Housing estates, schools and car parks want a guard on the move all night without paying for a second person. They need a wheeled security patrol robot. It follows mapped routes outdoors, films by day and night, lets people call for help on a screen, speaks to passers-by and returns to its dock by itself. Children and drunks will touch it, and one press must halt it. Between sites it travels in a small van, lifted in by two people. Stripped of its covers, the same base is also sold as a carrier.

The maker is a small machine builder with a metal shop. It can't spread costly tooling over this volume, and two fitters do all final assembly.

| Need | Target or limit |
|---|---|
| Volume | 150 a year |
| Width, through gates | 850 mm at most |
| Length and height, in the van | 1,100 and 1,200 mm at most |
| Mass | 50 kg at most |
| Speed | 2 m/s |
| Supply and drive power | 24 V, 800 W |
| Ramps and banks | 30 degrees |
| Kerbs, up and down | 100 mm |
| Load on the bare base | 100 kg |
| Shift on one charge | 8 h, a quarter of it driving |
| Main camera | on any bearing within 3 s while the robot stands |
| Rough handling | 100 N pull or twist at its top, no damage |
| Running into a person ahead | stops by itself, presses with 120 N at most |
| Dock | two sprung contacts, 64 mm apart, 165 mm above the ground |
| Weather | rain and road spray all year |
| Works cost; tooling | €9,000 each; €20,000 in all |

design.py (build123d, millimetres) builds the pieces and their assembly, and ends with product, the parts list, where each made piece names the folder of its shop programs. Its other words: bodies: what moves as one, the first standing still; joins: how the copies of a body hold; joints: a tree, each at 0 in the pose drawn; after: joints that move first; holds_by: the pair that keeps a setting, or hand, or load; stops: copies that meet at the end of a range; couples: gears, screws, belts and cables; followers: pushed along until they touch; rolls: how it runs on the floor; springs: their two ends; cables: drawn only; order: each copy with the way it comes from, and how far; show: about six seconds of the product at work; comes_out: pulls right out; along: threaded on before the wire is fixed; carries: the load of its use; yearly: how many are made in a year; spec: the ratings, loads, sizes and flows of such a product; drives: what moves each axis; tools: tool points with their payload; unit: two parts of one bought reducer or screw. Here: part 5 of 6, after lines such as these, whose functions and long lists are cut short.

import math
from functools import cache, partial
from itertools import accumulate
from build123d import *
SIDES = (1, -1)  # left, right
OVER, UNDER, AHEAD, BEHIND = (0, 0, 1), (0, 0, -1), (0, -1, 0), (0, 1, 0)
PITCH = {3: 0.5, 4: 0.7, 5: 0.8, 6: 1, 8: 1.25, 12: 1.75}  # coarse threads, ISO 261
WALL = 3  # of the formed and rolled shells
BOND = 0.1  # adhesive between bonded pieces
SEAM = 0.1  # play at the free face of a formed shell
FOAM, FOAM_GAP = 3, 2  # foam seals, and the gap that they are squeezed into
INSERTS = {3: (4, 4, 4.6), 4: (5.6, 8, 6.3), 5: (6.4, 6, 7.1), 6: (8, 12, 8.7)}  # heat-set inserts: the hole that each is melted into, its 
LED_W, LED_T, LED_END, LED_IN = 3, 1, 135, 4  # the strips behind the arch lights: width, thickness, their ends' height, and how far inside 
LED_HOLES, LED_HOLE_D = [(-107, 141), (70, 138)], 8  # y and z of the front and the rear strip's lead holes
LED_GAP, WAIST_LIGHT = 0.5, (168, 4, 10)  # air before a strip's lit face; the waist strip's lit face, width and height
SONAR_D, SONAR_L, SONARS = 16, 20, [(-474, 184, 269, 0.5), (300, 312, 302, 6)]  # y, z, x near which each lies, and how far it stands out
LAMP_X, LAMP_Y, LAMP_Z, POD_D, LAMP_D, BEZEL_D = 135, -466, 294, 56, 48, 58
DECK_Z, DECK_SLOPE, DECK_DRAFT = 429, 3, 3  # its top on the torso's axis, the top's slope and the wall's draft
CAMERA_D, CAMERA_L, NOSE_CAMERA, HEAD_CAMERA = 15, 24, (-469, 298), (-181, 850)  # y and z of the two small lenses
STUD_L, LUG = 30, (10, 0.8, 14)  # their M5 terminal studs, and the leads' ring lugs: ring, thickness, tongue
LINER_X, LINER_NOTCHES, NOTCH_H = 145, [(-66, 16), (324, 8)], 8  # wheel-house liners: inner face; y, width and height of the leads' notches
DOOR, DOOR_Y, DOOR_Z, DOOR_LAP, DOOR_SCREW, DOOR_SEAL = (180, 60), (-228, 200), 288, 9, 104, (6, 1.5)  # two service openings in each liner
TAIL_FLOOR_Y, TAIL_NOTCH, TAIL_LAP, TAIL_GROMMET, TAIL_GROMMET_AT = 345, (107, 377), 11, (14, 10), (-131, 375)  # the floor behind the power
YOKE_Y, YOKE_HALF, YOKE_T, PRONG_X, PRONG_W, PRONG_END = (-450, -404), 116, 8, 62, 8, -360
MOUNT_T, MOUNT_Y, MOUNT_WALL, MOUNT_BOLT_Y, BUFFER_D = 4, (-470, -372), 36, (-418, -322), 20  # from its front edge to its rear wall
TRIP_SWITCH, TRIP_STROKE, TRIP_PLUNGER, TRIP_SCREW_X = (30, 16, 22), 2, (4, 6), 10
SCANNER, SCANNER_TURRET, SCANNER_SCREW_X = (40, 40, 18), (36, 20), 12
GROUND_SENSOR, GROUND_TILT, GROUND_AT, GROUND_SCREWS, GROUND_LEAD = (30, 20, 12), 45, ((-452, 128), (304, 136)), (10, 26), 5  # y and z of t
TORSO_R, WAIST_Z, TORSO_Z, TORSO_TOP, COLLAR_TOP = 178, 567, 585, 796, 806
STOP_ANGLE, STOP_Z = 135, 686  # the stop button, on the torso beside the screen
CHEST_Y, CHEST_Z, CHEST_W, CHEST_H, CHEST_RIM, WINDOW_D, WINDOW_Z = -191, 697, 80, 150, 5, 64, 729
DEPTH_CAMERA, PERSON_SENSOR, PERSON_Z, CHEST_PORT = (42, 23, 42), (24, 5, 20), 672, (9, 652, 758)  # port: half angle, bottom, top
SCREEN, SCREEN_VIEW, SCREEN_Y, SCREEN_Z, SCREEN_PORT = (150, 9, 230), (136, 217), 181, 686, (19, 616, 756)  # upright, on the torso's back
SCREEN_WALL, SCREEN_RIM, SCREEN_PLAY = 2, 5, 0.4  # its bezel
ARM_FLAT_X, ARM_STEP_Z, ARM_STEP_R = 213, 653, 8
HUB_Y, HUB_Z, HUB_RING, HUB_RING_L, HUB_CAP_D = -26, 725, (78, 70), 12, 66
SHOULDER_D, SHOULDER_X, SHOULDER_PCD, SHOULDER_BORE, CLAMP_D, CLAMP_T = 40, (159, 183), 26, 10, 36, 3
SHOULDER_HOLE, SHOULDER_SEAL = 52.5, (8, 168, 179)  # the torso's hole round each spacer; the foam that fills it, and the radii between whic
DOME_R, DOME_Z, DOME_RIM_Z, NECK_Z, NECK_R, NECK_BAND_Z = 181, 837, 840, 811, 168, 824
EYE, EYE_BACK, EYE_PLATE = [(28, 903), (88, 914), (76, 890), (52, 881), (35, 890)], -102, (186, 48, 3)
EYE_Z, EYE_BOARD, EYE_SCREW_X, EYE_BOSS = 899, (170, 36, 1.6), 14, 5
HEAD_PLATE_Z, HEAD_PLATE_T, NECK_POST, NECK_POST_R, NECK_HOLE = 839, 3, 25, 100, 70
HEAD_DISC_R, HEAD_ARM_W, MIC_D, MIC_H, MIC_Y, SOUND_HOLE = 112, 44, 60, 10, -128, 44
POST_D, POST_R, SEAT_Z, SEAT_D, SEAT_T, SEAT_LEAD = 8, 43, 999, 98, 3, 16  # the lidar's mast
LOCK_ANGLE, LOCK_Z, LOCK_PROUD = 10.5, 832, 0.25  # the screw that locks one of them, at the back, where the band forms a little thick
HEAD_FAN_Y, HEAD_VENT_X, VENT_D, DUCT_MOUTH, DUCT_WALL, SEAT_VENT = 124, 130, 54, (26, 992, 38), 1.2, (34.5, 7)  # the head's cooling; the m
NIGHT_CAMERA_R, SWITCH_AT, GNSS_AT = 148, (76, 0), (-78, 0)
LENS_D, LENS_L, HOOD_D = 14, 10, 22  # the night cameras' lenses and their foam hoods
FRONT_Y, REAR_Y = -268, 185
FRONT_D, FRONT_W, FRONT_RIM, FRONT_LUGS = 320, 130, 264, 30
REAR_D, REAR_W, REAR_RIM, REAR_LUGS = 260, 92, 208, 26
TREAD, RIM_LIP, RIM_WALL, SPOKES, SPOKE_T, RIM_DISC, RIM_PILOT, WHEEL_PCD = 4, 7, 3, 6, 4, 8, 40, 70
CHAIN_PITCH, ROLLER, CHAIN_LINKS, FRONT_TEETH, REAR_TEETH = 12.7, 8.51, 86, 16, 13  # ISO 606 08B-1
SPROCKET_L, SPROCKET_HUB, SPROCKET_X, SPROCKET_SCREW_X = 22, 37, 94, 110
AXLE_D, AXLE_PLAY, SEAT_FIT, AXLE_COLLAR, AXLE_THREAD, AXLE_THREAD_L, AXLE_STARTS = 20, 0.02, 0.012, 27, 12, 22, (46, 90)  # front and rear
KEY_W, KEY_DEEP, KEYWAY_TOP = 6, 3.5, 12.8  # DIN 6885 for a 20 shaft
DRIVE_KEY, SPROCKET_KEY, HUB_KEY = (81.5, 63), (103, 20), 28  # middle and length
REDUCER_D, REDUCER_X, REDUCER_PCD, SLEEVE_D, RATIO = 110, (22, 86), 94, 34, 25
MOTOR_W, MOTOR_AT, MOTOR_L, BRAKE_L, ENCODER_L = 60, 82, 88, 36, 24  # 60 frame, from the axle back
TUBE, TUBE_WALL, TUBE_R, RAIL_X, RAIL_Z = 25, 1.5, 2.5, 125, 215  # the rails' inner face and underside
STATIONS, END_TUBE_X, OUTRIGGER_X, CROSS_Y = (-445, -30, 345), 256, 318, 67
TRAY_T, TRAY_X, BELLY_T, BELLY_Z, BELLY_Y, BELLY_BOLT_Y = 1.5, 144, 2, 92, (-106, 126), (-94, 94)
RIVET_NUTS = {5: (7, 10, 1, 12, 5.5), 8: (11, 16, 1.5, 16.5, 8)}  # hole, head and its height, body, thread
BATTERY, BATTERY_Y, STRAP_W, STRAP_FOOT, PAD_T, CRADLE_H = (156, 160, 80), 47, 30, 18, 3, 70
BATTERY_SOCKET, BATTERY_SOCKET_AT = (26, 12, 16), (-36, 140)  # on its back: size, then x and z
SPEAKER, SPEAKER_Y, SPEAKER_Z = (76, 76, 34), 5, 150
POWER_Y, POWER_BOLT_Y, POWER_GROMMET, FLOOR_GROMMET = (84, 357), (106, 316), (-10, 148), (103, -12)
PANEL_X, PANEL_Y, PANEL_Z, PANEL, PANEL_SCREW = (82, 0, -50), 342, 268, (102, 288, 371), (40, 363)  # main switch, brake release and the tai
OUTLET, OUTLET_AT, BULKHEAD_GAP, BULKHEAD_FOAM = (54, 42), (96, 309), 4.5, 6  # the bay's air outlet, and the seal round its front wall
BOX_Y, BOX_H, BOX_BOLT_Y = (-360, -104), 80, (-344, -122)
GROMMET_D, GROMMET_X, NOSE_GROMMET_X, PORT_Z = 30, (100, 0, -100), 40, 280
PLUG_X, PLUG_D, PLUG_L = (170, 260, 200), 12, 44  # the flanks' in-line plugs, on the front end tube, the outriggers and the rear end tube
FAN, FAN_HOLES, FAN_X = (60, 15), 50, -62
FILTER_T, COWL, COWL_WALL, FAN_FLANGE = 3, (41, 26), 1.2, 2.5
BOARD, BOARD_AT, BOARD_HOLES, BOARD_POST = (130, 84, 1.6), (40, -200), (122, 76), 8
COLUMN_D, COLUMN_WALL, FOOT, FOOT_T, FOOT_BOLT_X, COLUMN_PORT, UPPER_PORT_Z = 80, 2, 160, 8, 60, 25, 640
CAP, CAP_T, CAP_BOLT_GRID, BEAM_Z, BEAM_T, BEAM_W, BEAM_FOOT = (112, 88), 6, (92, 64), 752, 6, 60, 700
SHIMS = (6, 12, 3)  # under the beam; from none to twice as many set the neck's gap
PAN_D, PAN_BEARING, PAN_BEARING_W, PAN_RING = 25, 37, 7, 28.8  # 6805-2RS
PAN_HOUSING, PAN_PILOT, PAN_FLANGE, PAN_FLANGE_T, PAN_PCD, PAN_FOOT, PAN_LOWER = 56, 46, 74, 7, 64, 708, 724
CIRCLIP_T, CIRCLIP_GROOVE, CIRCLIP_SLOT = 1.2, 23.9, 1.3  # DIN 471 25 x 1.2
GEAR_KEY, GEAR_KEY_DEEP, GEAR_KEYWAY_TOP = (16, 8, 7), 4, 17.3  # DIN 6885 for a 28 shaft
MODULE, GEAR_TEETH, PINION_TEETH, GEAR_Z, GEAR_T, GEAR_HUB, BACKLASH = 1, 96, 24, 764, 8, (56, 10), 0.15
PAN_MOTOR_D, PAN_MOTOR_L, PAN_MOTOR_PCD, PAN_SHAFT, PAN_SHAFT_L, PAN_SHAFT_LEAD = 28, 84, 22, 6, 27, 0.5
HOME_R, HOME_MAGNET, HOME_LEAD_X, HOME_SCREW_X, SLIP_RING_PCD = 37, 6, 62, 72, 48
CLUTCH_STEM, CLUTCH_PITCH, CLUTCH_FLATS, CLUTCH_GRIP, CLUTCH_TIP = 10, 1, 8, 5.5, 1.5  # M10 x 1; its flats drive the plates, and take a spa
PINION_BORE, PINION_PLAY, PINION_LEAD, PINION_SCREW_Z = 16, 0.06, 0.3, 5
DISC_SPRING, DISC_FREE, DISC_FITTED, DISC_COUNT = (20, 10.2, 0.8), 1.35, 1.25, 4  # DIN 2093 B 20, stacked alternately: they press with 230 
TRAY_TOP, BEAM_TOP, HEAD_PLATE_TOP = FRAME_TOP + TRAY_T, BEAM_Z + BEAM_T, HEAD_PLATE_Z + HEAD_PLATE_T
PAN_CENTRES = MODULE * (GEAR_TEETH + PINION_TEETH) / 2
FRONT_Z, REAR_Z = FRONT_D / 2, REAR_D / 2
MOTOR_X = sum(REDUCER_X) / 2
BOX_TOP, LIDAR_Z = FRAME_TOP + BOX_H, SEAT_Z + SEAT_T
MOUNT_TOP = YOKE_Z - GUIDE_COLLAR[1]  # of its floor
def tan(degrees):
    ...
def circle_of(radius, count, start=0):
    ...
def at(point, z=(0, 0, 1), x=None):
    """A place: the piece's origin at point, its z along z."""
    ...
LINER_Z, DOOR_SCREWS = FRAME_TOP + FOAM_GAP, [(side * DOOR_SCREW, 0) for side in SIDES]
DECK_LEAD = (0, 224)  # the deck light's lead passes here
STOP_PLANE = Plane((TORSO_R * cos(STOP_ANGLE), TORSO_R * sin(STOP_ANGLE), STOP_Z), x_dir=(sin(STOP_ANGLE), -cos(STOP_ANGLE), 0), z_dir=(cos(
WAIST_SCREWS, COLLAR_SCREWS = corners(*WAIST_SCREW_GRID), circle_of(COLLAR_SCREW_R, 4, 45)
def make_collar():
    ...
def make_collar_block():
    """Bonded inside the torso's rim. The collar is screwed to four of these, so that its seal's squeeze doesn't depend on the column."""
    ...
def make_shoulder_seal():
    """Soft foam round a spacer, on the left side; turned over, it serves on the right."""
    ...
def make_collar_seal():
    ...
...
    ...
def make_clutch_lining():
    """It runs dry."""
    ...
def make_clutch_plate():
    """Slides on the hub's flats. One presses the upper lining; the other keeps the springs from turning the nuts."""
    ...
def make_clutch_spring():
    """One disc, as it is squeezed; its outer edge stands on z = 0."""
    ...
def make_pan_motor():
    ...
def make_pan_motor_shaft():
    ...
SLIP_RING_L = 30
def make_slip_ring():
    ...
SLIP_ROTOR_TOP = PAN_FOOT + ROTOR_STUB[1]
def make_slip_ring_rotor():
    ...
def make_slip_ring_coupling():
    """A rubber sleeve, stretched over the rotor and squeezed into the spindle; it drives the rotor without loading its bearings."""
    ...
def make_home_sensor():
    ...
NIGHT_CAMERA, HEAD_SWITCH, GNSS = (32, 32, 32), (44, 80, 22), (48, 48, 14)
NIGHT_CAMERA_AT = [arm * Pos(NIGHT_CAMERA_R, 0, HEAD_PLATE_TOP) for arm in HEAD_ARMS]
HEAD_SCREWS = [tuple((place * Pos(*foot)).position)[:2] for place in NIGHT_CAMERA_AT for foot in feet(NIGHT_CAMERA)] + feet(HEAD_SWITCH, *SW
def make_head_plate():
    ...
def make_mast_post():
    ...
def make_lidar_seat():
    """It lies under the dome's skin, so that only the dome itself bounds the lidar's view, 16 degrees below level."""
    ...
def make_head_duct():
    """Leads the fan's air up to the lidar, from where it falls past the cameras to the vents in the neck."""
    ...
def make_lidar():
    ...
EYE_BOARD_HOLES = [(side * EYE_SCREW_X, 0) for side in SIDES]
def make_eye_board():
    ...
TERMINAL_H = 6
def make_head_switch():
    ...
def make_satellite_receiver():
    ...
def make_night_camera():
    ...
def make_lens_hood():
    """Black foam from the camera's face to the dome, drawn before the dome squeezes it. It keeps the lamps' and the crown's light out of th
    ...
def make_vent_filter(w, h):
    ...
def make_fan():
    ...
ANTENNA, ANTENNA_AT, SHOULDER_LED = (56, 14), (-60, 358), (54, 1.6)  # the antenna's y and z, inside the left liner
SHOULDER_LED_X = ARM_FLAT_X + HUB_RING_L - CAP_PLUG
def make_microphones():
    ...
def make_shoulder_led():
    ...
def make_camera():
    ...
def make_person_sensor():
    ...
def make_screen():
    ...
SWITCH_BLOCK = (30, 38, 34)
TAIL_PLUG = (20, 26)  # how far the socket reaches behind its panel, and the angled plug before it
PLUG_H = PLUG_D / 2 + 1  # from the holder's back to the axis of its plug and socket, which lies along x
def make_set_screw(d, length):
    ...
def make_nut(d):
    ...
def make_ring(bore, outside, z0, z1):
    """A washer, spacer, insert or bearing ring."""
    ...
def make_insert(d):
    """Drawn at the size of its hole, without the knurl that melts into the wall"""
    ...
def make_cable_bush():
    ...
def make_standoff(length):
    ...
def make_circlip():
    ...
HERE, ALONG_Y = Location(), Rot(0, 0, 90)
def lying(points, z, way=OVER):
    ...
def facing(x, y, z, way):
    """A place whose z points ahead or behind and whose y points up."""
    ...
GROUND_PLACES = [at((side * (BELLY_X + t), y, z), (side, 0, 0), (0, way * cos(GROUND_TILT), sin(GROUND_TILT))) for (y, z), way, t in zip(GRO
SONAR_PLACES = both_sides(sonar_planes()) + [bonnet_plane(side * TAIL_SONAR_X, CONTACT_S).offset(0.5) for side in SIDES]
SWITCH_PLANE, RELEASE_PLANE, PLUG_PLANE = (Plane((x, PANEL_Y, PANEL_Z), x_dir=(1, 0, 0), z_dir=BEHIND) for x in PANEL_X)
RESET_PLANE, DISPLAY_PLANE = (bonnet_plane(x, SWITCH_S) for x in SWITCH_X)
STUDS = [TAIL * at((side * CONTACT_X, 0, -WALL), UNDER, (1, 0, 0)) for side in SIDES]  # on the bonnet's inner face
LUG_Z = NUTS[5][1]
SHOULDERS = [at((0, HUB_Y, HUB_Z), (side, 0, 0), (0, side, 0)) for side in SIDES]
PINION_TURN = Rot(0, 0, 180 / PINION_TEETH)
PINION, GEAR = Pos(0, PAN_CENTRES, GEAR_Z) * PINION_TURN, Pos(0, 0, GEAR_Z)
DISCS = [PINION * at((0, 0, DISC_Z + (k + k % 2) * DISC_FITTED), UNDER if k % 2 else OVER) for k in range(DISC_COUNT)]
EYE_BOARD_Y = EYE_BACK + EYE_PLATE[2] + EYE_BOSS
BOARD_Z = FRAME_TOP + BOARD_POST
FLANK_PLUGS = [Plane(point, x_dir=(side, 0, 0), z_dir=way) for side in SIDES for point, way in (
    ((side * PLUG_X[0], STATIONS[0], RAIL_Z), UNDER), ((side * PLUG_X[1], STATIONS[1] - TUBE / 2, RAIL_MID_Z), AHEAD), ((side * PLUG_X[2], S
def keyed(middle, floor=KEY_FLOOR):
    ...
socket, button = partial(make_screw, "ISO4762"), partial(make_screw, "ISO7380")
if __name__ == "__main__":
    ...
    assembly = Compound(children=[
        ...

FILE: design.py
        facing(0, CHEST_FLOOR + PERSON_SENSOR[1] + 0.5, PERSON_Z, AHEAD) * make_person_sensor(),  # Person sensor-1
        HERE * make_screen_bezel(),  # Screen bezel-1
        facing(0, SCREEN_Y, SCREEN_Z, BEHIND) * make_screen(),  # Screen-1
        *[at((x, SCREEN_Y - SCREEN_WALL, z), AHEAD) * button(4, 8) for x, z in VESA_SCREWS],  # Screen screw
        HERE * make_shoulder_beam(),  # Shoulder beam-1
        *[place * make_ring(*SHIMS[:2], 0, SHIMS[2]) for place in lying(CAP_BOLTS, CAP_Z + CAP_T)],  # Beam shims
        *[place * socket(5, 16) for place in lying(CAP_BOLTS, BEAM_TOP)],  # Beam screw
        *[place * end * make_cable_bush() for end in (Pos(0, 0, SHOULDER_X[0] - BEAM_T), at((0, 0, ARM_FLAT_X), UNDER)) for place in SHOULDERS],  # Shoulder bush
        *[place * Pos(0, 0, SHOULDER_X[0]) * make_shoulder_spacer() for place in SHOULDERS],  # Shoulder spacer
        *[at((0, 0, HUB_Z), (0, 0, side), (side, 0, 0)) * make_shoulder_seal() for side in SIDES],  # Shoulder seal
        HERE * make_left_arm(),  # Left arm-1
        HERE * make_right_arm(),  # Right arm-1
        *[place * Pos(0, 0, ARM_FLAT_X) * make_hub_ring() for place in SHOULDERS],  # Shoulder ring
        *[place * Pos(0, 0, ARM_FLAT_X - CLAMP_T) * make_arm_clamp() for place in SHOULDERS],  # Arm clamp
        *[place * Pos(x, y, ARM_FLAT_X) * socket(5, 60) for place in SHOULDERS for x, y in SHOULDER_SCREWS],  # Shoulder screw
        *[place * Pos(0, 0, ARM_FLAT_X + HUB_RING_L + sum(CAP_GROOVE[1:]) / 2) * make_cap_ring() for place in SHOULDERS],  # Cap O-ring
        *[place * Pos(0, 0, ARM_FLAT_X + HUB_RING_L) * make_hub_cap() for place in SHOULDERS],  # Shoulder cap
        *[place * at((0, 0, SHOULDER_LED_X), UNDER) * make_shoulder_led() for place in SHOULDERS],  # Shoulder LED
        HERE * make_pan_housing(),  # Pan housing-1
        *[place * socket(4, 12) for place in lying(PAN_BOLTS, BEAM_TOP)],  # Pan housing screw
        *[Pos(0, 0, z) * make_ring(PAN_D, PAN_RING, 0, PAN_BEARING_W) for z in (PAN_UPPER, PAN_LOWER)],  # Pan bearing inner ring
        *[Pos(0, 0, z) * make_ring(PAN_RING + 0.2, PAN_BEARING, 0, PAN_BEARING_W) for z in (PAN_UPPER, PAN_LOWER)],  # Pan bearing outer ring
        HERE * make_pan_spindle(),  # Pan spindle-1
        Pos(0, 0, PAN_LOWER - CIRCLIP_T) * make_circlip(),  # Circlip-1
        GEAR * make_pan_gear(),  # Pan gear-1
        keyed(GEAR_KEY_Z, GEAR_KEY_FLOOR) * make_key(*GEAR_KEY),  # Gear key-1
        GEAR * at((GEAR_KEY_FLOOR + GEAR_KEY[2] + 10, 0, GEAR_SCREW_Z), (1, 0, 0)) * make_set_screw(5, 10),  # Gear screw-1
        GEAR * Pos(HOME_R, 0, GEAR_T) * socket(HOME_MAGNET, GEAR_T),  # Home magnet-1
        Pos(0, 0, BEAM_TOP) * make_home_sensor(),  # Home sensor-1
        Pos(HOME_SCREW_X, 0, BEAM_TOP + 4) * button(3, 8),  # Home sensor screw-1
        Pos(0, PAN_CENTRES, BEAM_Z) * make_pan_motor(),  # Pan motor-1
        Pos(0, PAN_CENTRES, BEAM_Z) * PINION_TURN * make_pan_motor_shaft(),  # Pan motor shaft-1
        *[place * button(3, 10) for place in lying(PAN_MOTOR_BOLTS, BEAM_TOP)],  # Pan motor screw
        PINION * make_pan_pinion(),  # Pan pinion-1
        PINION * at((PAN_SHAFT / 2 + 4.5, 0, PINION_SCREW_Z), (1, 0, 0)) * make_set_screw(3, 5),  # Pinion screw-1
        PINION * make_clutch_hub(),  # Clutch hub-1
        *[PINION * Pos(0, 0, z) * make_clutch_lining() for z in LINING_Z],  # Clutch lining
        *[PINION * Pos(0, 0, z) * make_clutch_plate() for z in CLUTCH_PLATE_Z],  # Clutch plate
        *[place * make_clutch_spring() for place in DISCS],  # Clutch spring
        *[PINION * Pos(0, 0, z) * make_nut(CLUTCH_STEM) for z in CLUTCH_NUT_Z],  # Clutch nut
        Pos(0, 0, PAN_FOOT) * make_slip_ring(),  # Slip ring-1
        Pos(0, 0, PAN_FOOT) * make_slip_ring_rotor(),  # Slip ring rotor-1
        HERE * make_slip_ring_coupling(),  # Slip ring coupling-1
        *[place * socket(3, 8) for place in lying(SLIP_RING_BOLTS, PAN_FOOT - 2.5, UNDER)],  # Slip ring screw
        *[arm * make_collar_block() for arm in HEAD_ARMS],  # Collar block
        *[place * make_insert(4) for place in lying(COLLAR_SCREWS, COLLAR_TOP - WALL)],  # Collar insert
        *[place * button(4, 10) for place in lying(COLLAR_SCREWS, COLLAR_TOP + SEAM)],  # Collar screw
        HERE * make_collar_seal(),  # Collar seal-1
        HERE * make_collar(),  # Collar-1
        Pos(0, 0, COLLAR_TOP) * make_rain_dam(),  # Rain dam-1
        Pos(0, 0, HEAD_PLATE_Z) * make_head_plate(),  # Head plate-1
        *[place * socket(4, 10) for place in lying(SPINDLE_BOLTS, HEAD_PLATE_TOP)],  # Head plate screw
        *[place * make_night_camera() for place in NIGHT_CAMERA_AT],  # Night camera
        *[place * make_lens_hood() for place in NIGHT_CAMERA_AT],  # Lens hood
        Pos(*SWITCH_AT, HEAD_PLATE_TOP) * make_head_switch(),  # Head hub-1
        Pos(*GNSS_AT, HEAD_PLATE_TOP) * make_satellite_receiver(),  # Satellite receiver-1
        *[place * button(4, 10) for place in lying(HEAD_SCREWS, HEAD_PLATE_Z, UNDER)],  # Head unit screw
        *[place * make_mast_post() for place in lying(MAST_POSTS, HEAD_PLATE_TOP)],  # Mast post
        *[place * button(4, 10) for place in lying(MAST_POSTS, HEAD_PLATE_Z, UNDER)],  # Mast foot screw
        Pos(0, 0, SEAT_Z) * make_lidar_seat(),  # Lidar seat-1
        *[place * socket(4, 12) for place in lying(MAST_POSTS, LIDAR_Z)],  # Mast top screw
        Pos(0, 0, LIDAR_Z) * make_lidar(),  # Lidar-1
        *[place * socket(4, 10) for place in lying(LIDAR_BOLTS, SEAT_Z, UNDER)],  # Lidar screw
        *[place * make_standoff(NECK_POST) for place in lying(NECK_POSTS, NECK_Z + WALL)],  # Neck post
        *[place * button(4, 10) for place in lying(NECK_POSTS, HEAD_PLATE_TOP) + lying(NECK_POSTS, NECK_Z - SEAM, UNDER)],  # Neck screw
        HERE * make_neck_band(),  # Neck band-1
        Pos(0, MIC_Y, NECK_Z + WALL) * make_microphones(),  # Microphone array-1
        Pos(0, HEAD_FAN_Y, HEAD_FAN_Z) * make_fan(),  # Head fan-1
        *[place * button(4, 12) for place in lying(HEAD_FAN_SCREWS, NECK_Z - SEAM, UNDER)],  # Head fan screw
        Pos(0, HEAD_FAN_Y, DUCT_Z) * make_head_duct(),  # Head duct-1
        *[place * button(4, 8) for place in lying(HEAD_FAN_SCREWS[::2], DUCT_Z + FAN_FLANGE)],  # Duct screw
        *[place * make_vent_filter(FAN[0], FAN[0]) for place in lying(HEAD_VENTS, NECK_Z + WALL)],  # Head vent filter
        HERE * make_dome_seal(),  # Dome seal-1
        HERE * make_dome(),  # Dome-1
        *[arm * make_dome_hook() for arm in HEAD_ARMS],  # Dome hook
        lock_plane(HOOK_R).location * make_insert(4),  # Lock insert-1
        lock_plane(DOME_R + LOCK_PROUD).location * button(4, 10),  # Lock screw-1
        HERE * make_visor(),  # Visor-1
        HERE * make_eyes(),  # Eyes-1
        facing(0, EYE_BACK - BOND, EYE_Z, AHEAD) * make_visor_strip(),  # Visor LED strip-1
        *[at((x, EYE_BOARD_Y, EYE_Z), BEHIND) * make_insert(3) for x, _ in EYE_BOARD_HOLES],  # Eye insert
        facing(0, EYE_BOARD_Y + EYE_BOARD[2], EYE_Z, AHEAD) * make_eye_board(),  # Eye board-1
        *[at((x, EYE_BOARD_Y + EYE_BOARD[2], EYE_Z), BEHIND) * button(3, 6) for x, _ in EYE_BOARD_HOLES],  # Eye board screw
        at((0, *HEAD_CAMERA), AHEAD) * make_camera(),  # Main camera-1
        HERE * make_crown_light(),  # Crown-1
        HERE * make_crown_strip(),  # Crown LED strip-1
        HERE * make_knob(),  # Knob-1
    ])


# ================================================================ Cables

BOARD_PLUGS = {  # on the motion board
    "right arch": (-50, 35), "right rear sonar": (-37, 35), "torso lights": (-24, 35), "person sensor": (-12.5, 35), "home sensor": (0, 35), "pan motor": (16.5, 35), "deck light": (32, 35), "left rear sonar": (45, 35),
    "fan": (-48, -35), "computer": (-34, -35), "right front sonar": (-14, -35), "headlamps": (2, -35), "left front sonar": (18, -35), "tail sonars": (35, -35),
    "left arch": (58, 23), "CAN": (58, 10), "stop": (58, -4), "supply": (58, -20)}
EYE_PLUG = (0, 0)
LANES = [(0, 0), *circle_of(7.5, 9)]  # of the cables that share a grommet or a port
RED, BLACK, GREY, BLUE, ORANGE = "red rubber", "black rubber", "grey rubber", "blue rubber", "orange rubber"


def cable(d, finish, *way, body="chassis"):
    """Straight runs from point to point, with a bend of over three diameters' radius at each corner."""
    points = [Vector(p) for p in way]
    runs = [(b - a).normalized() for a, b in zip(points, points[1:])]
    through = [(points[0], runs[0])]
    for corner, before, after in zip(points[1:], runs, runs[1:]):
        back = 3.4 * d * tan(before.get_angle(after) / 2)
        through += [(corner - before * back, before), (corner + after * back, after)] if back > 1 else [(corner, after)]
    return {"d": d, "finish": finish, "through": [[body, [round(v, 2) for v in p], [round(v, 3) for v in run]] for p, run in [*through, (points[-1], runs[-1])]]}


def terminal(size, place, x, y, z, floor=TRAY_TOP):
    """Up from a unit's terminal to the height z."""
    return [(place[0] + x, place[1] + y, floor + size[2] + TERMINAL_H), (place[0] + x, place[1] + y, z)]


def plug(name, z=PORT_Z):
    x, y = BOARD_PLUGS[name]
    return [(BOARD_AT[0] + x, BOARD_AT[1] + y, height) for height in (BOARD_Z + BOARD[2], z)]


def port(x, lane, y=BOX_Y[1], z=PORT_Z, way=1):
    """Out of the box through a grommet."""
    return [(x + LANES[lane][0], y + way * step, z + LANES[lane][1]) for step in (-24, 24)]


def nose_port(lane):
    return port(NOSE_GROMMET_X, lane, BOX_Y[0], way=-1)


def column(lane, leave):
    """From the box up the column, and out of its upper port to y = leave."""
    x, z = LANES[lane]
    return [port(0, lane)[0], (x, z - 8, PORT_Z + z), (x, z - 8, UPPER_PORT_Z + z), (x, leave, UPPER_PORT_Z + z)]


def along_rail(side, lane, y):
    """From the box back along a liner."""
    x, z = LANES[lane]
    return [*port(side * GROMMET_X[0], lane), (side * RAIL_X + x, -36, 300 + z), (side * RAIL_X + x, y, 300 + z)]


def off(plane, x, y, z, way, run):
    """Away from a point of a part on the shell."""
    return [plane.from_local_coords(Vector(x, y, z) + Vector(way) * step) for step in (0, run)]


def driver(side, x, y, z):
    return terminal(DRIVER, DRIVER_AT[side < 0], side * x, y, z)


def hub(x, y, z):
    return terminal(HEAD_SWITCH, SWITCH_AT, x, y, z, HEAD_PLATE_TOP)[::-1]


def flank_plug(side, n, way, run=14):
    """Away from a flank's plug: inward (-1) or outward (1)."""
    return off(FLANK_PLUGS[n + 3 * (side < 0)], way * PLUG_L / 2, 0, PLUG_H, (way, 0, 0), run)


def notch(side, y, past=20):
    """Outward under a liner."""
    return [(side * (LINER_X + step), y, LINER_Z + NOTCH_H / 2 + 1) for step in (-16, past)]


def sonar(n, run=14):
    return off(SONAR_PLACES[n], 0, 0, -SONAR_L, UNDER, run)[::-1]


def to_strip(side, x, y, z):
    return [(side * ARCH_LEAD_X, y, z), (side * x, y, z)]


def through_tray(lane, *heights):
    return [(POWER_GROMMET[0] + lane[0], POWER_GROMMET[1] + lane[1], z) for z in heights]


def from_battery(x, lane, z, high=196):
    """From a socket of the battery up through the power tray, by a loop that lets the battery down to the floor while it is plugged in."""
    low = BATTERY_SOCKET_AT[1]
    return [(x, BATTERY_BACK, low), (x, BATTERY_LOOP, low), (x, BATTERY_LOOP, high), *through_tray(lane, high, z)]


def from_ground(n):
    """Inward from a ground sensor, through the wall that it sits on."""
    return off(Plane(GROUND_PLACES[n]), sum(GROUND_SCREWS) / 2, 0, 0, UNDER, 22)


def to_tail_plug(lane):
    """Up through the tail's floor, and into the side of the angled plug."""
    u, v = circle_of(2, 3)[lane]
    x, y = TAIL_GROMMET_AT[0] + u, TAIL_GROMMET_AT[1] + v
    return [(x, y, 226 + 4 * lane), (x, y, PANEL_Z - u), *off(PLUG_PLANE, -8.5, u, TAIL_PLUG[1] - 6 + v, (-1, 0, 0), 20)[::-1]]


def from_tail_socket(x):
    """Out of the socket's back, and up over the units."""
    start, corner = off(PLUG_PLANE, x, 0, -TAIL_PLUG[0], UNDER, 14)
    return [start, corner, corner + (0, 0, 50)]


def service_loop(y, low, high):
    """Spare length, with which the dome lifts clear of the lidar while its leads are plugged in."""
    return [(-90, y, low), (-90, y, high), (60, y, high)]


def from_motor(side, way, lane, top):
    """From a socket of the wheel motor, over the chain and up through the middle floor. The points of its way lie across and along the motor."""
    z, (x, y) = FRONT_Z + MOTOR_W / 2 + 10, (FLOOR_GROMMET[0] + lane[0], FLOOR_GROMMET[1] + lane[1])
    return [*[(side * (MOTOR_X + across), FRONT_Y + MOTOR_AT + along, z) for across, along in way], (side * x, y, z), (side * x, y, top)]


contactor, fuse, fuses, relay, converter, drive_fuses, radio, branches, computer, router, amplifier = (partial(terminal, *unit) for unit in POWER_UNITS[2:] + BOX_UNITS)
BATTERY_LOOP = 236
SWITCH_SIDE, BUTTON_SIDE = (-SWITCH_BLOCK[1] / 2, -39, (0, -1, 0), 36), (-10, -32, (0, -1, 0))
SLIP_RING_Z, BATTERY_BACK, MAIN_SOCKET, CHARGE_SOCKET = PAN_FOOT - SLIP_RING_L, BATTERY_Y + BATTERY[1] / 2 + BATTERY_SOCKET[1], BATTERY_SOCKET_AT[0], -BATTERY_SOCKET_AT[0]
ARCH_LEAD_X, FRONT_STRIP_X, REAR_STRIP_X = 336, 352.7, 358  # inside the flank, and where the arch strips' pads lie
TRIP_TOP = MOUNT_TOP + TRIP_SWITCH[2]
LAMP_BACK, WAIST_LEAD = LAMP_Y + 11, (WAIST_LIGHT[0] - WAIST_LIGHT[1], WAIST_Z + WAIST_LIGHT[2] / 2)

POWER_CABLES = [
    cable(7.5, RED, *from_battery(MAIN_SOCKET + 6, (5, 0), 300), *fuse(0, -20, 300)[::-1]),
    cable(7.5, RED, *fuse(0, 20, 345), (PANEL_X[0] + 14, 215, 345), *off(SWITCH_PLANE, 8, *SWITCH_SIDE)[::-1]),
    cable(7.5, RED, *off(SWITCH_PLANE, -8, *SWITCH_SIDE), *contactor(12, 10, 330)[::-1]),
    cable(7.5, RED, *contactor(-12, 10, 356), (20, 250, 352), *drive_fuses(-11, 20, 340)[::-1]),
    cable(7.5, BLACK, *from_battery(MAIN_SOCKET - 6, (-5, 0), 366), *fuses(0, -31, 366)[::-1]),
    cable(6, RED, *drive_fuses(11, -20, 305), *driver(1, -20, 50, 305)[::-1]),
    cable(6, RED, *drive_fuses(-11, -20, 343), (20, 218, 343), *driver(-1, -20, 50, 343)[::-1]),
    cable(6, BLACK, *fuses(16, -31, 314), *driver(1, 20, 50, 314)[::-1]),
    cable(6, BLACK, *fuses(16, -31, 321), (-10, 212, 321), *driver(-1, 20, 50, 321)[::-1]),
    cable(4, RED, *contactor(12, 10, 312), *fuses(-16, -31, 312)[::-1]),
    cable(4, BLACK, *fuses(-17, 14, 332), *converter(0, 29, 326)[::-1]),
    cable(4, BLACK, *plug("supply"), *along_rail(1, 1, 230), *fuses(17, 0, 294)[::-1]),
    cable(3, BLACK, *fuses(-17, 28, 306), *relay(4, 28, 306)[::-1]),
    cable(3, BLACK, *fuses(-17, -8, 336), *off(DISPLAY_PLANE, 0, *BUTTON_SIDE, 40)[::-1]),
    *[lead for stud, side, colour in zip(STUDS, SIDES, (RED, BLACK)) for lead in (
        cable(2.5, colour, *off(Plane(stud), 0, LUG[2] - 3, LUG_Z + LUG[1], OVER, 24 + 4 * side), *to_tail_plug(side < 0)),
        cable(2.5, colour, *from_battery(CHARGE_SOCKET + side * 4, (side * 2, -8), 354 + 2 * side, 186), *from_tail_socket(2 + 2 * side)[::-1]))],
    *[cable(3, BLACK, *off(RELEASE_PLANE, 2 + 1.5 * side, *BUTTON_SIDE, 48), (2 + 3 * side, 236, 344), (side * 62, 176, 358), *driver(side, 22, -50, 352)[::-1]) for side in SIDES],
    cable(6, BLACK, *converter(24, -29, 299), *branches(19, -10, 299)[::-1]),
    cable(4, BLACK, *computer(-52, 32, 338), *along_rail(-1, 1, 230), *branches(-5, -10, 296)[::-1]),
    cable(3, BLACK, *router(-36, 24, 322), *along_rail(-1, 2, 230), *branches(-12, -10, 302)[::-1]),
    cable(3, BLACK, *amplifier(-14, 28, 286), *along_rail(-1, 3, 230), *branches(-19, -10, 306)[::-1]),
    cable(3, BLACK, *branches(3, -10, 320), (-30, 110, 330), (-5, 66, PORT_Z), (-5, 18, PORT_Z), (-5, 18, UPPER_PORT_Z - 5), (-5, SCREEN_Y, UPPER_PORT_Z - 5)),
    cable(4, BLACK, *branches(11, -10, 326), (-18, 110, 334), (4, 66, PORT_Z), (4, 8, PORT_Z), (4, 8, SLIP_RING_Z)),
]

STOP_CABLES = [
    cable(5, GREY, *relay(-2, -24, 366), (-36, 58, 380), (-36, 58, STOP_Z), *off(STOP_PLANE, 0, 0, -13 - SWITCH_BLOCK[2], UNDER, 30)[::-1]),
    cable(3, GREY, *relay(-7, -24, 350), (-76, 20, 340), *port(GROMMET_X[2], 4)[::-1], (10, -220, 296), *nose_port(4), (PRONG_X, -404, 255), (PRONG_X, -404, TRIP_TOP + 20), (*TRIP_AT[0], TRIP_TOP + 20), (*TRIP_AT[0], TRIP_TOP)),
    cable(3, GREY, *[(side * (PRONG_X - 8), TRIP_AT[0][1], TRIP_TOP + rise) for side, rise in ((1, 0), (1, 16), (-1, 16), (-1, 0))]),
    cable(3, GREY, *relay(-8, -33, 304), *radio(-4, 18, 304)[::-1]),
    cable(3, GREY, *relay(-6, 28, 312), *off(RESET_PLANE, 0, *BUTTON_SIDE, 20)[::-1]),
    cable(3, GREY, *relay(-3, -32, 311), (-24, 200, 311), *contactor(0, -14, 311)[::-1]),
    cable(3, GREY, *plug("stop"), *port(GROMMET_X[0], 2), (76, 20, 326), *relay(8, -32, 336)[::-1]),
    cable(3, GREY, *computer(-26, 32, 334), *port(GROMMET_X[2], 7), (-70, 20, 322), *relay(2, -32, 328)[::-1]),
    cable(3, GREY, *relay(-1, 22, 304), *off(RELEASE_PLANE, -3, *BUTTON_SIDE, 26)[::-1]),
    *[cable(3, GREY, *relay(5 + 3 * side, -24, 308), *driver(side, -6, 46, 298)[::-1]) for side in SIDES],
]
DRIVE_CABLES = [
    *[cable(12, ORANGE, *from_motor(side, [(0, 18), (0, 40)], (0, -4), 326), *driver(side, 12, -50, 326)[::-1]) for side in SIDES],
    *[cable(3, BLACK, *from_motor(side, [(-7, MOTOR_L + 10), (-22, MOTOR_L + 10), (-22, MOTOR_L + 108)], (6, 7), 306), *driver(side, 28, -50, 306)[::-1]) for side in SIDES],
    *[cable(4, GREY, *from_motor(side, [(0, MOTOR_L + BRAKE_L + 18), (0, MOTOR_L + 92)], (-5, 6), 300), *driver(side, -8, -50, 300)[::-1]) for side in SIDES],
    cable(3, BLUE, *plug("CAN"), *port(GROMMET_X[0], 3), *driver(1, -26, -50, 300)[::-1]),
    cable(3, BLUE, *driver(1, -28, 52, 303), *driver(-1, -28, 52, 303)[::-1]),
    cable(4, GREY, *plug("pan motor"), *column(1, PAN_CENTRES), (LANES[1][0], PAN_CENTRES, BEAM_Z - PAN_MOTOR_L)),
    cable(3, GREY, *plug("home sensor"), *column(2, -66), (HOME_LEAD_X, -40, 690), (HOME_LEAD_X, 0, 720), (HOME_LEAD_X, 0, BEAM_TOP)),
    cable(3, BLACK, *plug("fan", 298), (FAN_X + 25, BOX_Y[0] + 40, 298), (FAN_X + 25, BOX_Y[0] + TRAY_T + FAN[1], 298)),
]
SIGNAL_CABLES = [  # over computer and router they rise 50, past their moulded plugs
    cable(4.5, BLUE, *computer(52, 32, 339), *router(-22, 24, 339)[::-1]),
    cable(3.5, GREY, *computer(20, 32, 336), *plug("computer", 336)[::-1]),
    cable(3, GREY, *computer(-38, 32, 330), *amplifier(0, -28, 330)[::-1]),
    cable(4.5, BLUE, *router(-6, 24, 326), (0, -160, PORT_Z), port(0, 0)[0], (0, -4, PORT_Z), (0, -4, SLIP_RING_Z)),
    cable(4.5, BLACK, *computer(4, 32, 342), *column(3, SCREEN_Y)),
    cable(4, BLACK, *computer(-12, 32, 338), *column(4, -80), (0, -120, WINDOW_Z - 13), (0, DEPTH_BACK, WINDOW_Z - 13)),
    cable(3, BLACK, *computer(36, 32, 332), (20, -300, 310), *nose_port(5), (0, -404, 250), (0, -404, RAIL_Z - 9), (0, STATIONS[0] + SCANNER[1] / 2, RAIL_Z - 9)),
    cable(3, GREY, *plug("person sensor"), *column(5, -90), (0, -130, PERSON_Z), (0, CHEST_FLOOR + PERSON_SENSOR[1] + 0.5, PERSON_Z)),
    cable(3.5, BLUE, *router(12, 24, 324), *nose_port(0), (0, -410, NOSE_CAMERA[1]), (0, NOSE_CAMERA[0] + CAMERA_L, NOSE_CAMERA[1])),
    cable(2.8, BLACK, *router(-32, -26, 300), (90, -240, 300), *port(GROMMET_X[0], 7), (LINER_X - 7, ANTENNA_AT[0], 312), (LINER_X - 7, ANTENNA_AT[0], ANTENNA_AT[1] - ANTENNA[0] / 2)),
    *[cable(3, BLACK, *amplifier(7 + 7 * side, 28, 292), *port(side * GROMMET_X[0], 6), *notch(side, LINER_NOTCHES[0][0] - 4), (side * 170, -70, 175), (side * 170, SPEAKER_Y - SPEAKER[0] / 2, 175)) for side in SIDES],
    *[lead for side, hand, lane in ((1, "left", 9), (-1, "right", 6)) for lead in (
        cable(3, GREY, *plug(f"{hand} front sonar"), *nose_port(lane), (side * 100, -412, 250), (side * 100, -412, 208), *flank_plug(side, 0, -1, 22)[::-1]),
        cable(3, GREY, *flank_plug(side, 0, 1), (side * 222, -452, 198), *sonar(side < 0, 13)),
        cable(3, GREY, *plug(f"{hand} rear sonar"), *along_rail(side, 5, 230), (side * 129, 290, 262), *notch(side, LINER_NOTCHES[1][0], 14), *flank_plug(side, 2, -1, 10)[::-1]),
        cable(3, GREY, *flank_plug(side, 2, 1, 30), *sonar(2 + (side < 0), 20)))],
    cable(3, GREY, *plug("tail sonars"), *along_rail(-1, 9, 200), *from_tail_socket(-4)[::-1]),
    cable(3, GREY, *off(SONAR_PLACES[5], -4, 0, -SONAR_L, UNDER, 24), *to_tail_plug(2)),
    *[cable(3, GREY, *computer(x, 32, 326), (10 + 3 * side, -310, 316), *nose_port(lane), (side * 80, -400, 244), (side * 80, -400, 200), (side * 133, -420, 172), *from_ground(side < 0)[::-1]) for side, x, lane in ((1, 44, 2), (-1, 28, 3))],
    *[cable(3, GREY, *computer(x, 32, 326), *port(GROMMET_X[2] + 2 * side, 0), (-62 + 4 * side, -30, 296), (-54 + 4 * side, 70, 306), *through_tray((side * 2, 8), 306, 214), (side * 20, 270, 214), *from_ground(2 + (side < 0))[::-1])
      for side, x in ((1, -19), (-1, -45))],
    cable(3, GREY, *off(SONAR_PLACES[4], -4, 0, -SONAR_L, UNDER, 14), *[(side * 90, 378, 196) for side in SIDES], *sonar(5)),
]
LIGHT_CABLES = [
    cable(3, BLACK, *plug("headlamps"), *nose_port(1), (LAMP_X + 2, -404, LAMP_Z), (LAMP_X + 2, LAMP_BACK, LAMP_Z)),
    cable(3, BLACK, *[(side * (LAMP_X - 2), y, LAMP_Z) for side, y in ((1, LAMP_BACK), (1, -418), (-1, -418), (-1, LAMP_BACK))]),
    *[lead for side, hand in ((1, "left"), (-1, "right")) for (y, z), rear in [LED_HOLES] for lead in (
        cable(3, BLACK, *plug(f"{hand} arch"), *port(side * GROMMET_X[0], 8), *notch(side, LINER_NOTCHES[0][0] + 4), *flank_plug(side, 1, -1, 30)[::-1]),
        cable(3, BLACK, *flank_plug(side, 1, 1, 30), *to_strip(side, FRONT_STRIP_X, y, z + 2)),
        cable(3, BLACK, *to_strip(side, FRONT_STRIP_X, y, z - 2)[::-1], *to_strip(side, REAR_STRIP_X, rear[0] - 1.4, rear[1])))],
    cable(3, BLACK, *plug("deck light"), *port(GROMMET_X[0], 4), (56, 0, 330), (40, 46, 360), (40, 46, 416), (*DECK_LEAD, 416), (*DECK_LEAD, DECK_Z + DECK_LEAD[1] * tan(DECK_SLOPE))),
    cable(3, BLACK, *plug("torso lights"), *column(7, -70), (0, -120, WAIST_LEAD[1]), (0, -WAIST_LEAD[0], WAIST_LEAD[1])),
    *[cable(3, BLACK, (side * WAIST_LEAD[0], 0, WAIST_LEAD[1]), (side * 138, 0, WAIST_LEAD[1]), (side * 138, HUB_Y, HUB_Z), (side * (SHOULDER_LED_X - SHOULDER_LED[1]), HUB_Y, HUB_Z)) for side in SIDES],
]
HEAD_CABLES = [
    cable(6, BLACK, (0, 0, SLIP_ROTOR_TOP), (0, 0, 900), *hub(-11, 0, 900), body="head"),
    cable(5, BLUE, (0, 0, LIDAR_Z), (0, 0, 930), *hub(11, 0, 930), body="head"),
    *[cable(3.5, BLUE, *[(place * Pos(-x, 0, z)).position for x, z in ((NIGHT_CAMERA[0] / 2, 20), (40, 20), (40, high - HEAD_PLATE_TOP))], *hub(x, y, high), body="head")
      for place, (x, y, high) in zip(NIGHT_CAMERA_AT, ((11, 28, 892), (-11, 28, 888), (-11, -28, 910), (11, -28, 892)))],
    cable(3.5, BLUE, (0, HEAD_CAMERA[0] + CAMERA_L, HEAD_CAMERA[1]), (0, -70, HEAD_CAMERA[1]), (0, -58, 886), *service_loop(-58, 886, 925), *hub(-11, -18, 925), body="head"),
    cable(3, GREY, (8, MIC_Y + MIC_D / 2 - 1, NECK_Z + WALL + MIC_H / 2), (8, -78, NECK_Z + WALL + MIC_H / 2), (8, -78, 884), *hub(-11, -9, 884), body="head"),
    cable(3, GREY, *terminal(GNSS, GNSS_AT, 0, 8, 918, HEAD_PLATE_TOP), *hub(11, 14, 918), body="head"),
    cable(2.5, BLACK, *[(FAN[0] / 2 + out, HEAD_FAN_Y, z) for out, z in ((0, DUCT_Z - 5), (14, DUCT_Z - 5), (14, 902))], *hub(11, 21, 902), body="head"),
    cable(3, BLACK, (0, EYE_BOARD_Y + EYE_BOARD[2], EYE_Z), (0, -68, EYE_Z), *service_loop(-68, EYE_Z, 935), *hub(11, -14, 935), body="head"),
    cable(2, BLACK, *off(CROWN_PAD, 0, 0, 0, UNDER, 30), (60, -46, 962), *service_loop(-46, 962, 944), *hub(11, -21, 944), body="head"),
    cable(2, BLACK, *[(0, EYE_BACK - LED_T, EYE_Z + EYE_PLATE[1] / 2 + rise) for rise in (-0.5, 9)], (0, -80, 934), *service_loop(-80, 934, 952), *hub(11, -34, 952), body="head"),
]

# ================================================================ Pieces

STEEL, STRONG_STEEL, SHEET, BAR, ABS = "mild steel S235", "structural steel S355", "aluminium 5052-H32", "aluminium 6061-T6", "ABS"
NIGHT, GUNMETAL, SILVER, CYAN, VIOLET = "#2b2e40 paint", "#4c4f56 paint", "#8a8e96 paint", "#10e6f5 plastic", "#6470f5 plastic"
MADE = [
    (STEEL, "black paint", "Rail, End tube, Cross tube, Outrigger, Front axle bracket, Rear axle bracket, Axle tie"),
    (STEEL, "zinc steel", "Nut bar"),
    (STRONG_STEEL, "chrome", "Bumper, Bumper stay"),
    ("stainless steel 304", "steel", "Bumper spring"),
    ("steel C45", "zinc steel", "Front axle, Rear axle, Pan pinion"),
    ("free-cutting steel 11SMnPb30", "zinc steel", "Axle spacer, Bumper guide"),
    (BAR, "aluminium", "Bearing housing, Rear bearing housing, Wheel hub, Column, Column foot, Column cap, Pan housing, Pan spindle, Mast post, Lamp bezel, Arm clamp, Bumper yoke"),
    (BAR, GUNMETAL, "Shoulder spacer"),
    (SHEET, GUNMETAL, "Lidar seat"),
    (SHEET, "aluminium", "Battery cradle, Battery strap, Power tray, Switch panel, Middle floor, Box base, Box door, Shoulder beam, Head plate"),
    (SHEET, "black paint", "Belly tray, Belly wall, Front guard, Rear guard, Bumper mount"),
    ("copper", "nickel", "Charging contact"),
    ("rubber", "black rubber", "Battery pad"),
    ("acetal (POM)", "black plastic", "Pan gear, Contact block"),
    (ABS, "black plastic", "Bonnet rib, Hatch rib, Wheel liner, Tail floor, Rib block, Shell ring, Shoulder cap"),
    (ABS, NIGHT, "Bonnet, Tail hatch"),
    (ABS, GUNMETAL, "Left flank, Right flank, Left front arch panel, Right front arch panel, Rear arch panel, Collar"),
    (ABS, SILVER, "Deck, Pedestal, Torso, Neck band, Chest plate"),
    ("PA12", NIGHT, "Slot insert, Lamp pod"),
    ("PA12", GUNMETAL, "Left arm, Right arm, Screen bezel"),
    ("PA12", "grey plastic", "Left front block, Left middle block, Left rear block, Right front block, Right middle block, Right rear block, Dome hook, Collar block, Inlet cowl, Head duct"),
    ("PA12", VIOLET, "Left front arch diffuser, Right front arch diffuser, Left rear arch diffuser, Right rear arch diffuser"),
    ("PA12", CYAN, "Visor, Crown"),
    ("PA12", "#d5d8dc paint", "Chest bezel"),
    ("resin", CYAN, "Eyes"),
    ("acrylic", CYAN, "Shoulder ring"),
    ("acrylic", "white plastic", "Waist ring"),
    ("acrylic", "#121316 plastic", "Dome, Chest window, Slot window"),  # smoked, and clear to infrared: the cameras and the scanner look through it
    ("acrylic", "clear", "Knob"),
    ("FR4", "green", "Motion board, Eye board"),
    ("brass C360", "brass", "Clutch hub"),
    ("phenolic laminate", "brown plastic", "Clutch lining"),
    ("stainless steel 304", "steel", "Clutch plate"),
]
STANDARD = {  # every screw without a locknut goes in with removable threadlocker; on plastics, with a nylon patch
    "BEARING 6204": "Axle bearing inner ring, Axle bearing outer ring", "BEARING 6805": "Pan bearing inner ring, Pan bearing outer ring",  # both 2RS C3: sealed, with 13 to 28 um of radial clearance
    "ISO4762 M3x8": "Slip ring screw", "ISO4762 M4x8": "Scanner screw", "ISO4762 M4x10": "Head plate screw, Lidar screw", "ISO4762 M4x12": "Pan housing screw, Mast top screw",
    "ISO4762 M5x8": "Tray bolt", "ISO4762 M5x16": "Housing screw, Beam screw", "ISO4762 M5x20": "Rear housing screw", "ISO4762 M5x35": "Waist screw", "ISO4762 M5x60": "Shoulder screw",
    "ISO4762 M6x12": "Shell screw, Flank screw, Drive screw", "ISO4762 M6x16": "Stay screw", "ISO4017 M6x40": "Jack screw", "ISO4035 M6": "Jack nut",
    "ISO4762 M8x20": "Wheel bolt", "ISO4762 M8x30": "Column bolt", "ISO10642 M3x20": "Contact screw",
    "ISO7380 M3x6": "Board screw, Eye board screw", "ISO7380 M3x8": "Depth camera screw, Home sensor screw, Rear sensor screw", "ISO7380 M3x10": "Bumper switch screw, Front sensor screw, Pan motor screw", "ISO7380 M4x8": "Power unit screw, Box unit screw, Screen screw, Duct screw",
    "ISO7380 M4x10": "Speaker screw, Collar screw, Head unit screw, Mast foot screw, Neck screw", "ISO7380 M4x12": "Head fan screw", "ISO7380 M4x16": "Fan screw", "ISO7380 M5x10": "Belly screw",
    "ISO7380 M5x16": "Strap bolt, Belly bolt, Guard bolt, Door screw", "ISO7380 M5x20": "Mount bolt", "ISO7380 M6x10": "Buffer screw", "ISO7380 M6x40": "Guide bolt",
    "ISO4026 M3x5": "Pinion screw", "ISO4026 M5x10": "Gear screw", "ISO4026 M6x6": "Sprocket screw",
    "ISO10511 M3": "Contact nut", "ISO7040 M5": "Strap nut", "ISO7040 M6": "Guide nut", "ISO7040 M12": "Axle nut", "ISO4035 M10x1": "Lamp nut, Clutch nut",
    "ORING 57x1.5": "Cap O-ring",
    "CLINCH M4": "Box unit nut, Panel nut", "CLINCH M5": "Tray nut, Belly nut", "STANDOFF M3x8": "Board post",
}


def thread(d, start, end, pitch=None, male=False):
    return {"male": male, "d": d, "pitch": pitch or PITCH[d], "from": list(start), "to": list(end)}


def tapped(d, points, z0=0, z1=8):
    return [thread(d, (x, y, z0), (x, y, z1)) for x, y in points]


def bought(name, material, finish, grams, threads=None, **more):
    return {"bought": name, "material": material, "finish": finish, "grams": grams, **({"threads": threads} if threads else {}), **more}


def unit(name, finish, grams, size=None):
    """One without a size has ears instead of tapped holes."""
    return bought(name, "pa6" if "plastic" in finish else "aluminium", finish, grams, size and tapped(4, feet(size)))


def foam(name, grams, thick=FOAM):
    return bought(f"{name}, closed-cell EPDM foam {thick} thick, self-adhesive", "EPDM foam", "black rubber", grams)


GEAR_MOTOR = f"right-angle servo gear motor 24 V 400 W 3000 rpm, hypoid reducer {RATIO}:1 with hollow bore {AXLE_D}, spring-applied brake 3 N m, 24 V 7 W, encoder 1024 lines"
PAN_GEAR_MOTOR = "planetary gear motor 28 mm with encoder, 24 V 8 W, 60 rpm, 0.6 N m"
SLIP_RING = "capsule slip ring 22 mm, 2 x 10 A and gigabit Ethernet"
STOP_BUTTON, MAIN_SWITCH, VOLTMETER = "latching emergency stop switch, 40 mm mushroom on a 22 mm barrel, three closed contacts 6 A", "rotary battery isolator switch 22 mm, 48 V 125 A", "charge display 22 mm, 24 V 0.3 W"
RESET_BUTTON, ARCH_STRIP = "sealed piezo push button 22 mm, one open contact, 24 V 0.2 A", "sealed LED strip 3 mm, violet, 24 V 0.9 W, self-adhesive"
RELEASE_BUTTON = "sealed spring-return push button 22 mm, two open contacts 24 V 1 A with blocking diodes, and a positively guided closed one"
PANEL_PLUG, CAM_LOCK = "sealed keyed panel socket 22 mm with its angled plug, 8 poles 10 A", "sealed quarter-turn cam lock 16 mm, with key"
BUMPER_SWITCH = "sealed miniature limit switch with sprung plunger, two open contacts, 24 V 2 A"
FRONT_WHEEL, REAR_WHEEL = (f"pneumatic wheel {d} x {w}, block tread on a cast rim, 4 holes on {WHEEL_PCD}" for d, w in ((FRONT_D, FRONT_W), (REAR_D, REAR_W)))
BARREL, PANEL_NUT = [thread(22, (0, 0, -13), (0, 0, 0), 1.5, True)], [thread(22, (0, 0, -WALL - 6), (0, 0, -WALL), 1.5)]
SPROCKET_THREAD = [thread(6, (SPROCKET_HUB / 2, 0, SPROCKET_SCREW_X - SPROCKET_X), (KEYWAY_TOP, 0, SPROCKET_SCREW_X - SPROCKET_X))]
BOUGHT = {
    "Wheel reducer": bought(GEAR_MOTOR, "aluminium", "grey paint", 1100, tapped(6, REDUCER_BOLTS, REDUCER_X[1], REDUCER_X[1] - 14)),
    "Reducer sleeve": bought(GEAR_MOTOR, "steel", "steel", 560),
    "Wheel motor": bought(GEAR_MOTOR, "steel and copper", "black paint", 880),
    "Wheel motor rotor": bought(GEAR_MOTOR, "steel", "steel", 400),
    "Wheel brake": bought(GEAR_MOTOR, "steel", "dark grey paint", 380),
    "Wheel encoder": bought(GEAR_MOTOR, "pa6", "red plastic", 80),
    "Front sprocket": bought(f"sprocket 08B-1, {FRONT_TEETH} teeth, bore 20, keyway 6", "steel C45", "steel", 230, SPROCKET_THREAD),
    "Rear sprocket": bought(f"sprocket 08B-1, {REAR_TEETH} teeth, bore 20, keyway 6", "steel C45", "steel", 175, SPROCKET_THREAD),
    "Chain": bought(f"roller chain 08B-1, simplex, {CHAIN_LINKS} pitches", "steel", "grey steel", 760),
    **{name: bought(f"parallel key DIN6885 A 6 x 6 x {length}, steel C45", "steel C45", "bright steel", round(0.27 * length)) for name, length in (("Drive key", DRIVE_KEY[1]), ("Sprocket key", SPROCKET_KEY[1]), ("Hub key", HUB_KEY))},
    "Gear key": bought("parallel key DIN6885 A 8 x 7 x 16, steel C45", "steel C45", "bright steel", 6),
    "Drive spacer": bought("hexagon standoff M6 x 35, male-female, 10 across flats, steel", "steel", "zinc steel", 23, [thread(6, (0, 0, 0), (0, 0, -10), male=True), *tapped(6, [(0, 0)], DRIVE_POST_L, DRIVE_POST_L - 12)]),
    **{name: bought(f"knurled brass heat-set insert M{d} x {length}, {knurl} over the knurl, for a {hole} hole", "brass", "brass", grams, tapped(d, [(0, 0)], 0, -length))
       for name, d, grams in (("Eye insert", 3, 0.18), ("Lock insert", 4, 1), ("Collar insert", 4, 1), ("Waist insert", 5, 0.8), ("Shell insert", 6, 2.6)) for hole, length, knurl in [INSERTS[d]]},
    "Lock screw": bought("tamper-resistant button head screw M4 x 10, pin in socket, stainless", "stainless steel 304", "steel", 1.3, [thread(4, (0, 0, 0), (0, 0, -10), male=True)]),
    "Guide washer": bought("large washer DIN 440 M6, 22 x 2", "steel", "zinc steel", 5),
    "Contact stud": bought(f"threaded stud DIN 976 M5 x {STUD_L}, brass", "brass", "brass", 4, [thread(5, (0, 0, 0), (0, 0, -STUD_L), male=True)]),
    "Stud nut": bought("hexagon nut M5, 8 across flats, brass", "brass", "brass", 1.3, tapped(5, [(0, 0)], 0, LUG_Z)),
    "Contact lug": bought("ring lug M5 for 2.5 mm2, tinned copper", "copper", "nickel", 0.7),
    "Bumper buffer": bought(f"rubber buffer {BUFFER_D} x {BUFFER_L}, 55 Shore A, with an M6 bush", "rubber", "black rubber", 14, tapped(6, [(0, 0)])),
    "Bumper switch": bought(BUMPER_SWITCH, "pbt", "black plastic", 18, tapped(3, [(side * TRIP_SCREW_X, 0) for side in SIDES])),
    "Bumper switch plunger": bought(BUMPER_SWITCH, "stainless steel 304", "steel", 0.6),
    "Waist spacer": bought("aluminium round spacer M5 x 16, plain, outside 10", "aluminium", "aluminium", 3),
    "Waist washer": bought("large washer DIN 440 M5, 18 x 2", "steel", "zinc steel", 3.6),
    "Beam shims": bought("stack of six shim rings DIN 988 6 x 12 x 0.5", "steel", "bright steel", 2),
    "Axle washer": bought("hardened thick washer DIN 6340 M12, 35 x 5", "steel C45", "blackened steel", 32),
    **{name: bought(f"blind rivet nut M{d}, flat head, sheet 0.5-3, steel", "steel", "zinc steel", grams, tapped(d, [(0, 0)], threaded - body, -body))
       for name, d, grams in (("Rail nut", 5, 2), ("Door nut", 5, 2), ("Column nut", 8, 7)) for *_, body, threaded in [RIVET_NUTS[d]]},
    "Shoulder bush": bought("nylon cable bush for a 10 mm hole, bore 8", "pa6", "black plastic", 0.4),
    "Home magnet": bought("actuating magnet in a socket head screw M6 x 8", "steel", "nickel", 4, [thread(HOME_MAGNET, (0, 0, 0), (0, 0, -GEAR_T), male=True)]),
    "Clutch spring": bought(f"disc spring DIN 2093 B, 20 x 10.2 x 0.8, {DISC_FREE} mm free, 230 N at {DISC_FITTED}", "spring steel 51CrV4", "phosphated, dark grey", 1.46),
    "Circlip": bought("shaft circlip DIN 471 25 x 1.2, groove 23.9 x 1.3", "spring steel", "blackened spring steel", 2),
    "Neck post": bought(f"hexagon standoff M4 x {NECK_POST}, female-female, 7 across flats, brass", "brass", "nickel", round(0.3 * NECK_POST), tapped(4, [(0, 0)], 0, 10) + tapped(4, [(0, 0)], NECK_POST, NECK_POST - 10)),
    "Front tyre": bought(FRONT_WHEEL, "rubber", "black rubber", 1350),
    "Front rim": bought(FRONT_WHEEL, "aluminium", "chrome", 1300),
    "Rear tyre": bought(REAR_WHEEL, "rubber", "black rubber", 850),
    "Rear rim": bought(REAR_WHEEL, "aluminium", "chrome", 800),
    "Bumper cap": bought("rubber end cap for 25 mm tube", "rubber", "black rubber", 28),
    "Grommet": bought("rubber grommet for a 30 mm hole, 30 x 24, 1.5 mm panel", "rubber", "black rubber", 4, flexible=True),
    "Column grommet": bought("rubber grommet for a 25 mm hole, 25 x 21, 5 mm panel", "rubber", "black rubber", 4, flexible=True),
    "Tail grommet": bought("rubber grommet for a 14 mm hole, 14 x 10, 3 mm panel", "rubber", "black rubber", 1.4, flexible=True),
    "Terminal boot": bought("insulating rubber boot for a 10 mm stud terminal", "rubber", "black rubber", 0.8),
    "Flank plug": bought("sealed keyed in-line plug and socket, 4 poles 2 A, in a self-adhesive holder", "pa6", "black plastic", 8),
    "Slip ring coupling": bought("rubber hose 7.3 x 13.5, 24 long", "rubber", "black rubber", 4),
    "Strap lining": foam("tape 30 wide", 4),
    "Cradle lining": foam("tape 30 wide", 1),
    "Collar seal": foam("soft tape 2.5 wide", 1),
    "Dome seal": foam("soft tape 2.5 wide", 1),
    "Waist seal": foam("soft tape 2.5 wide", 1),
    "Liner seal": foam("soft tape 4 wide", 1),
    "Shoulder seal": foam("soft tape 11 wide", 1.5, SHOULDER_SEAL[0]),
    "Hatch seal": foam("soft tape 6 wide", 1.5),
    "Tail seal": foam("soft tape 6 wide", 1),
    "Lead seal": foam("slit patch 52 x 52", 1),
    "Bulkhead seal": foam("soft edge strip 6 wide", 2, BULKHEAD_FOAM),
    "Door seal": foam("soft tape 6 wide", 1, DOOR_SEAL[1]),
    "Lens hood": foam(f"soft black sleeve {LENS_D} x {HOOD_D}", 0.3, (HOOD_D - LENS_D) // 2),
    "Rain dam": foam("firm washer 71 x 81", 1),
    "Battery": bought("lithium polymer battery 24 V 27 Ah, 100 A and 150 A for 10 s, sealed, with protection board and thermistor, and a charging port with fuse and blocking diode", "lithium cells", "blue plastic", 3600),
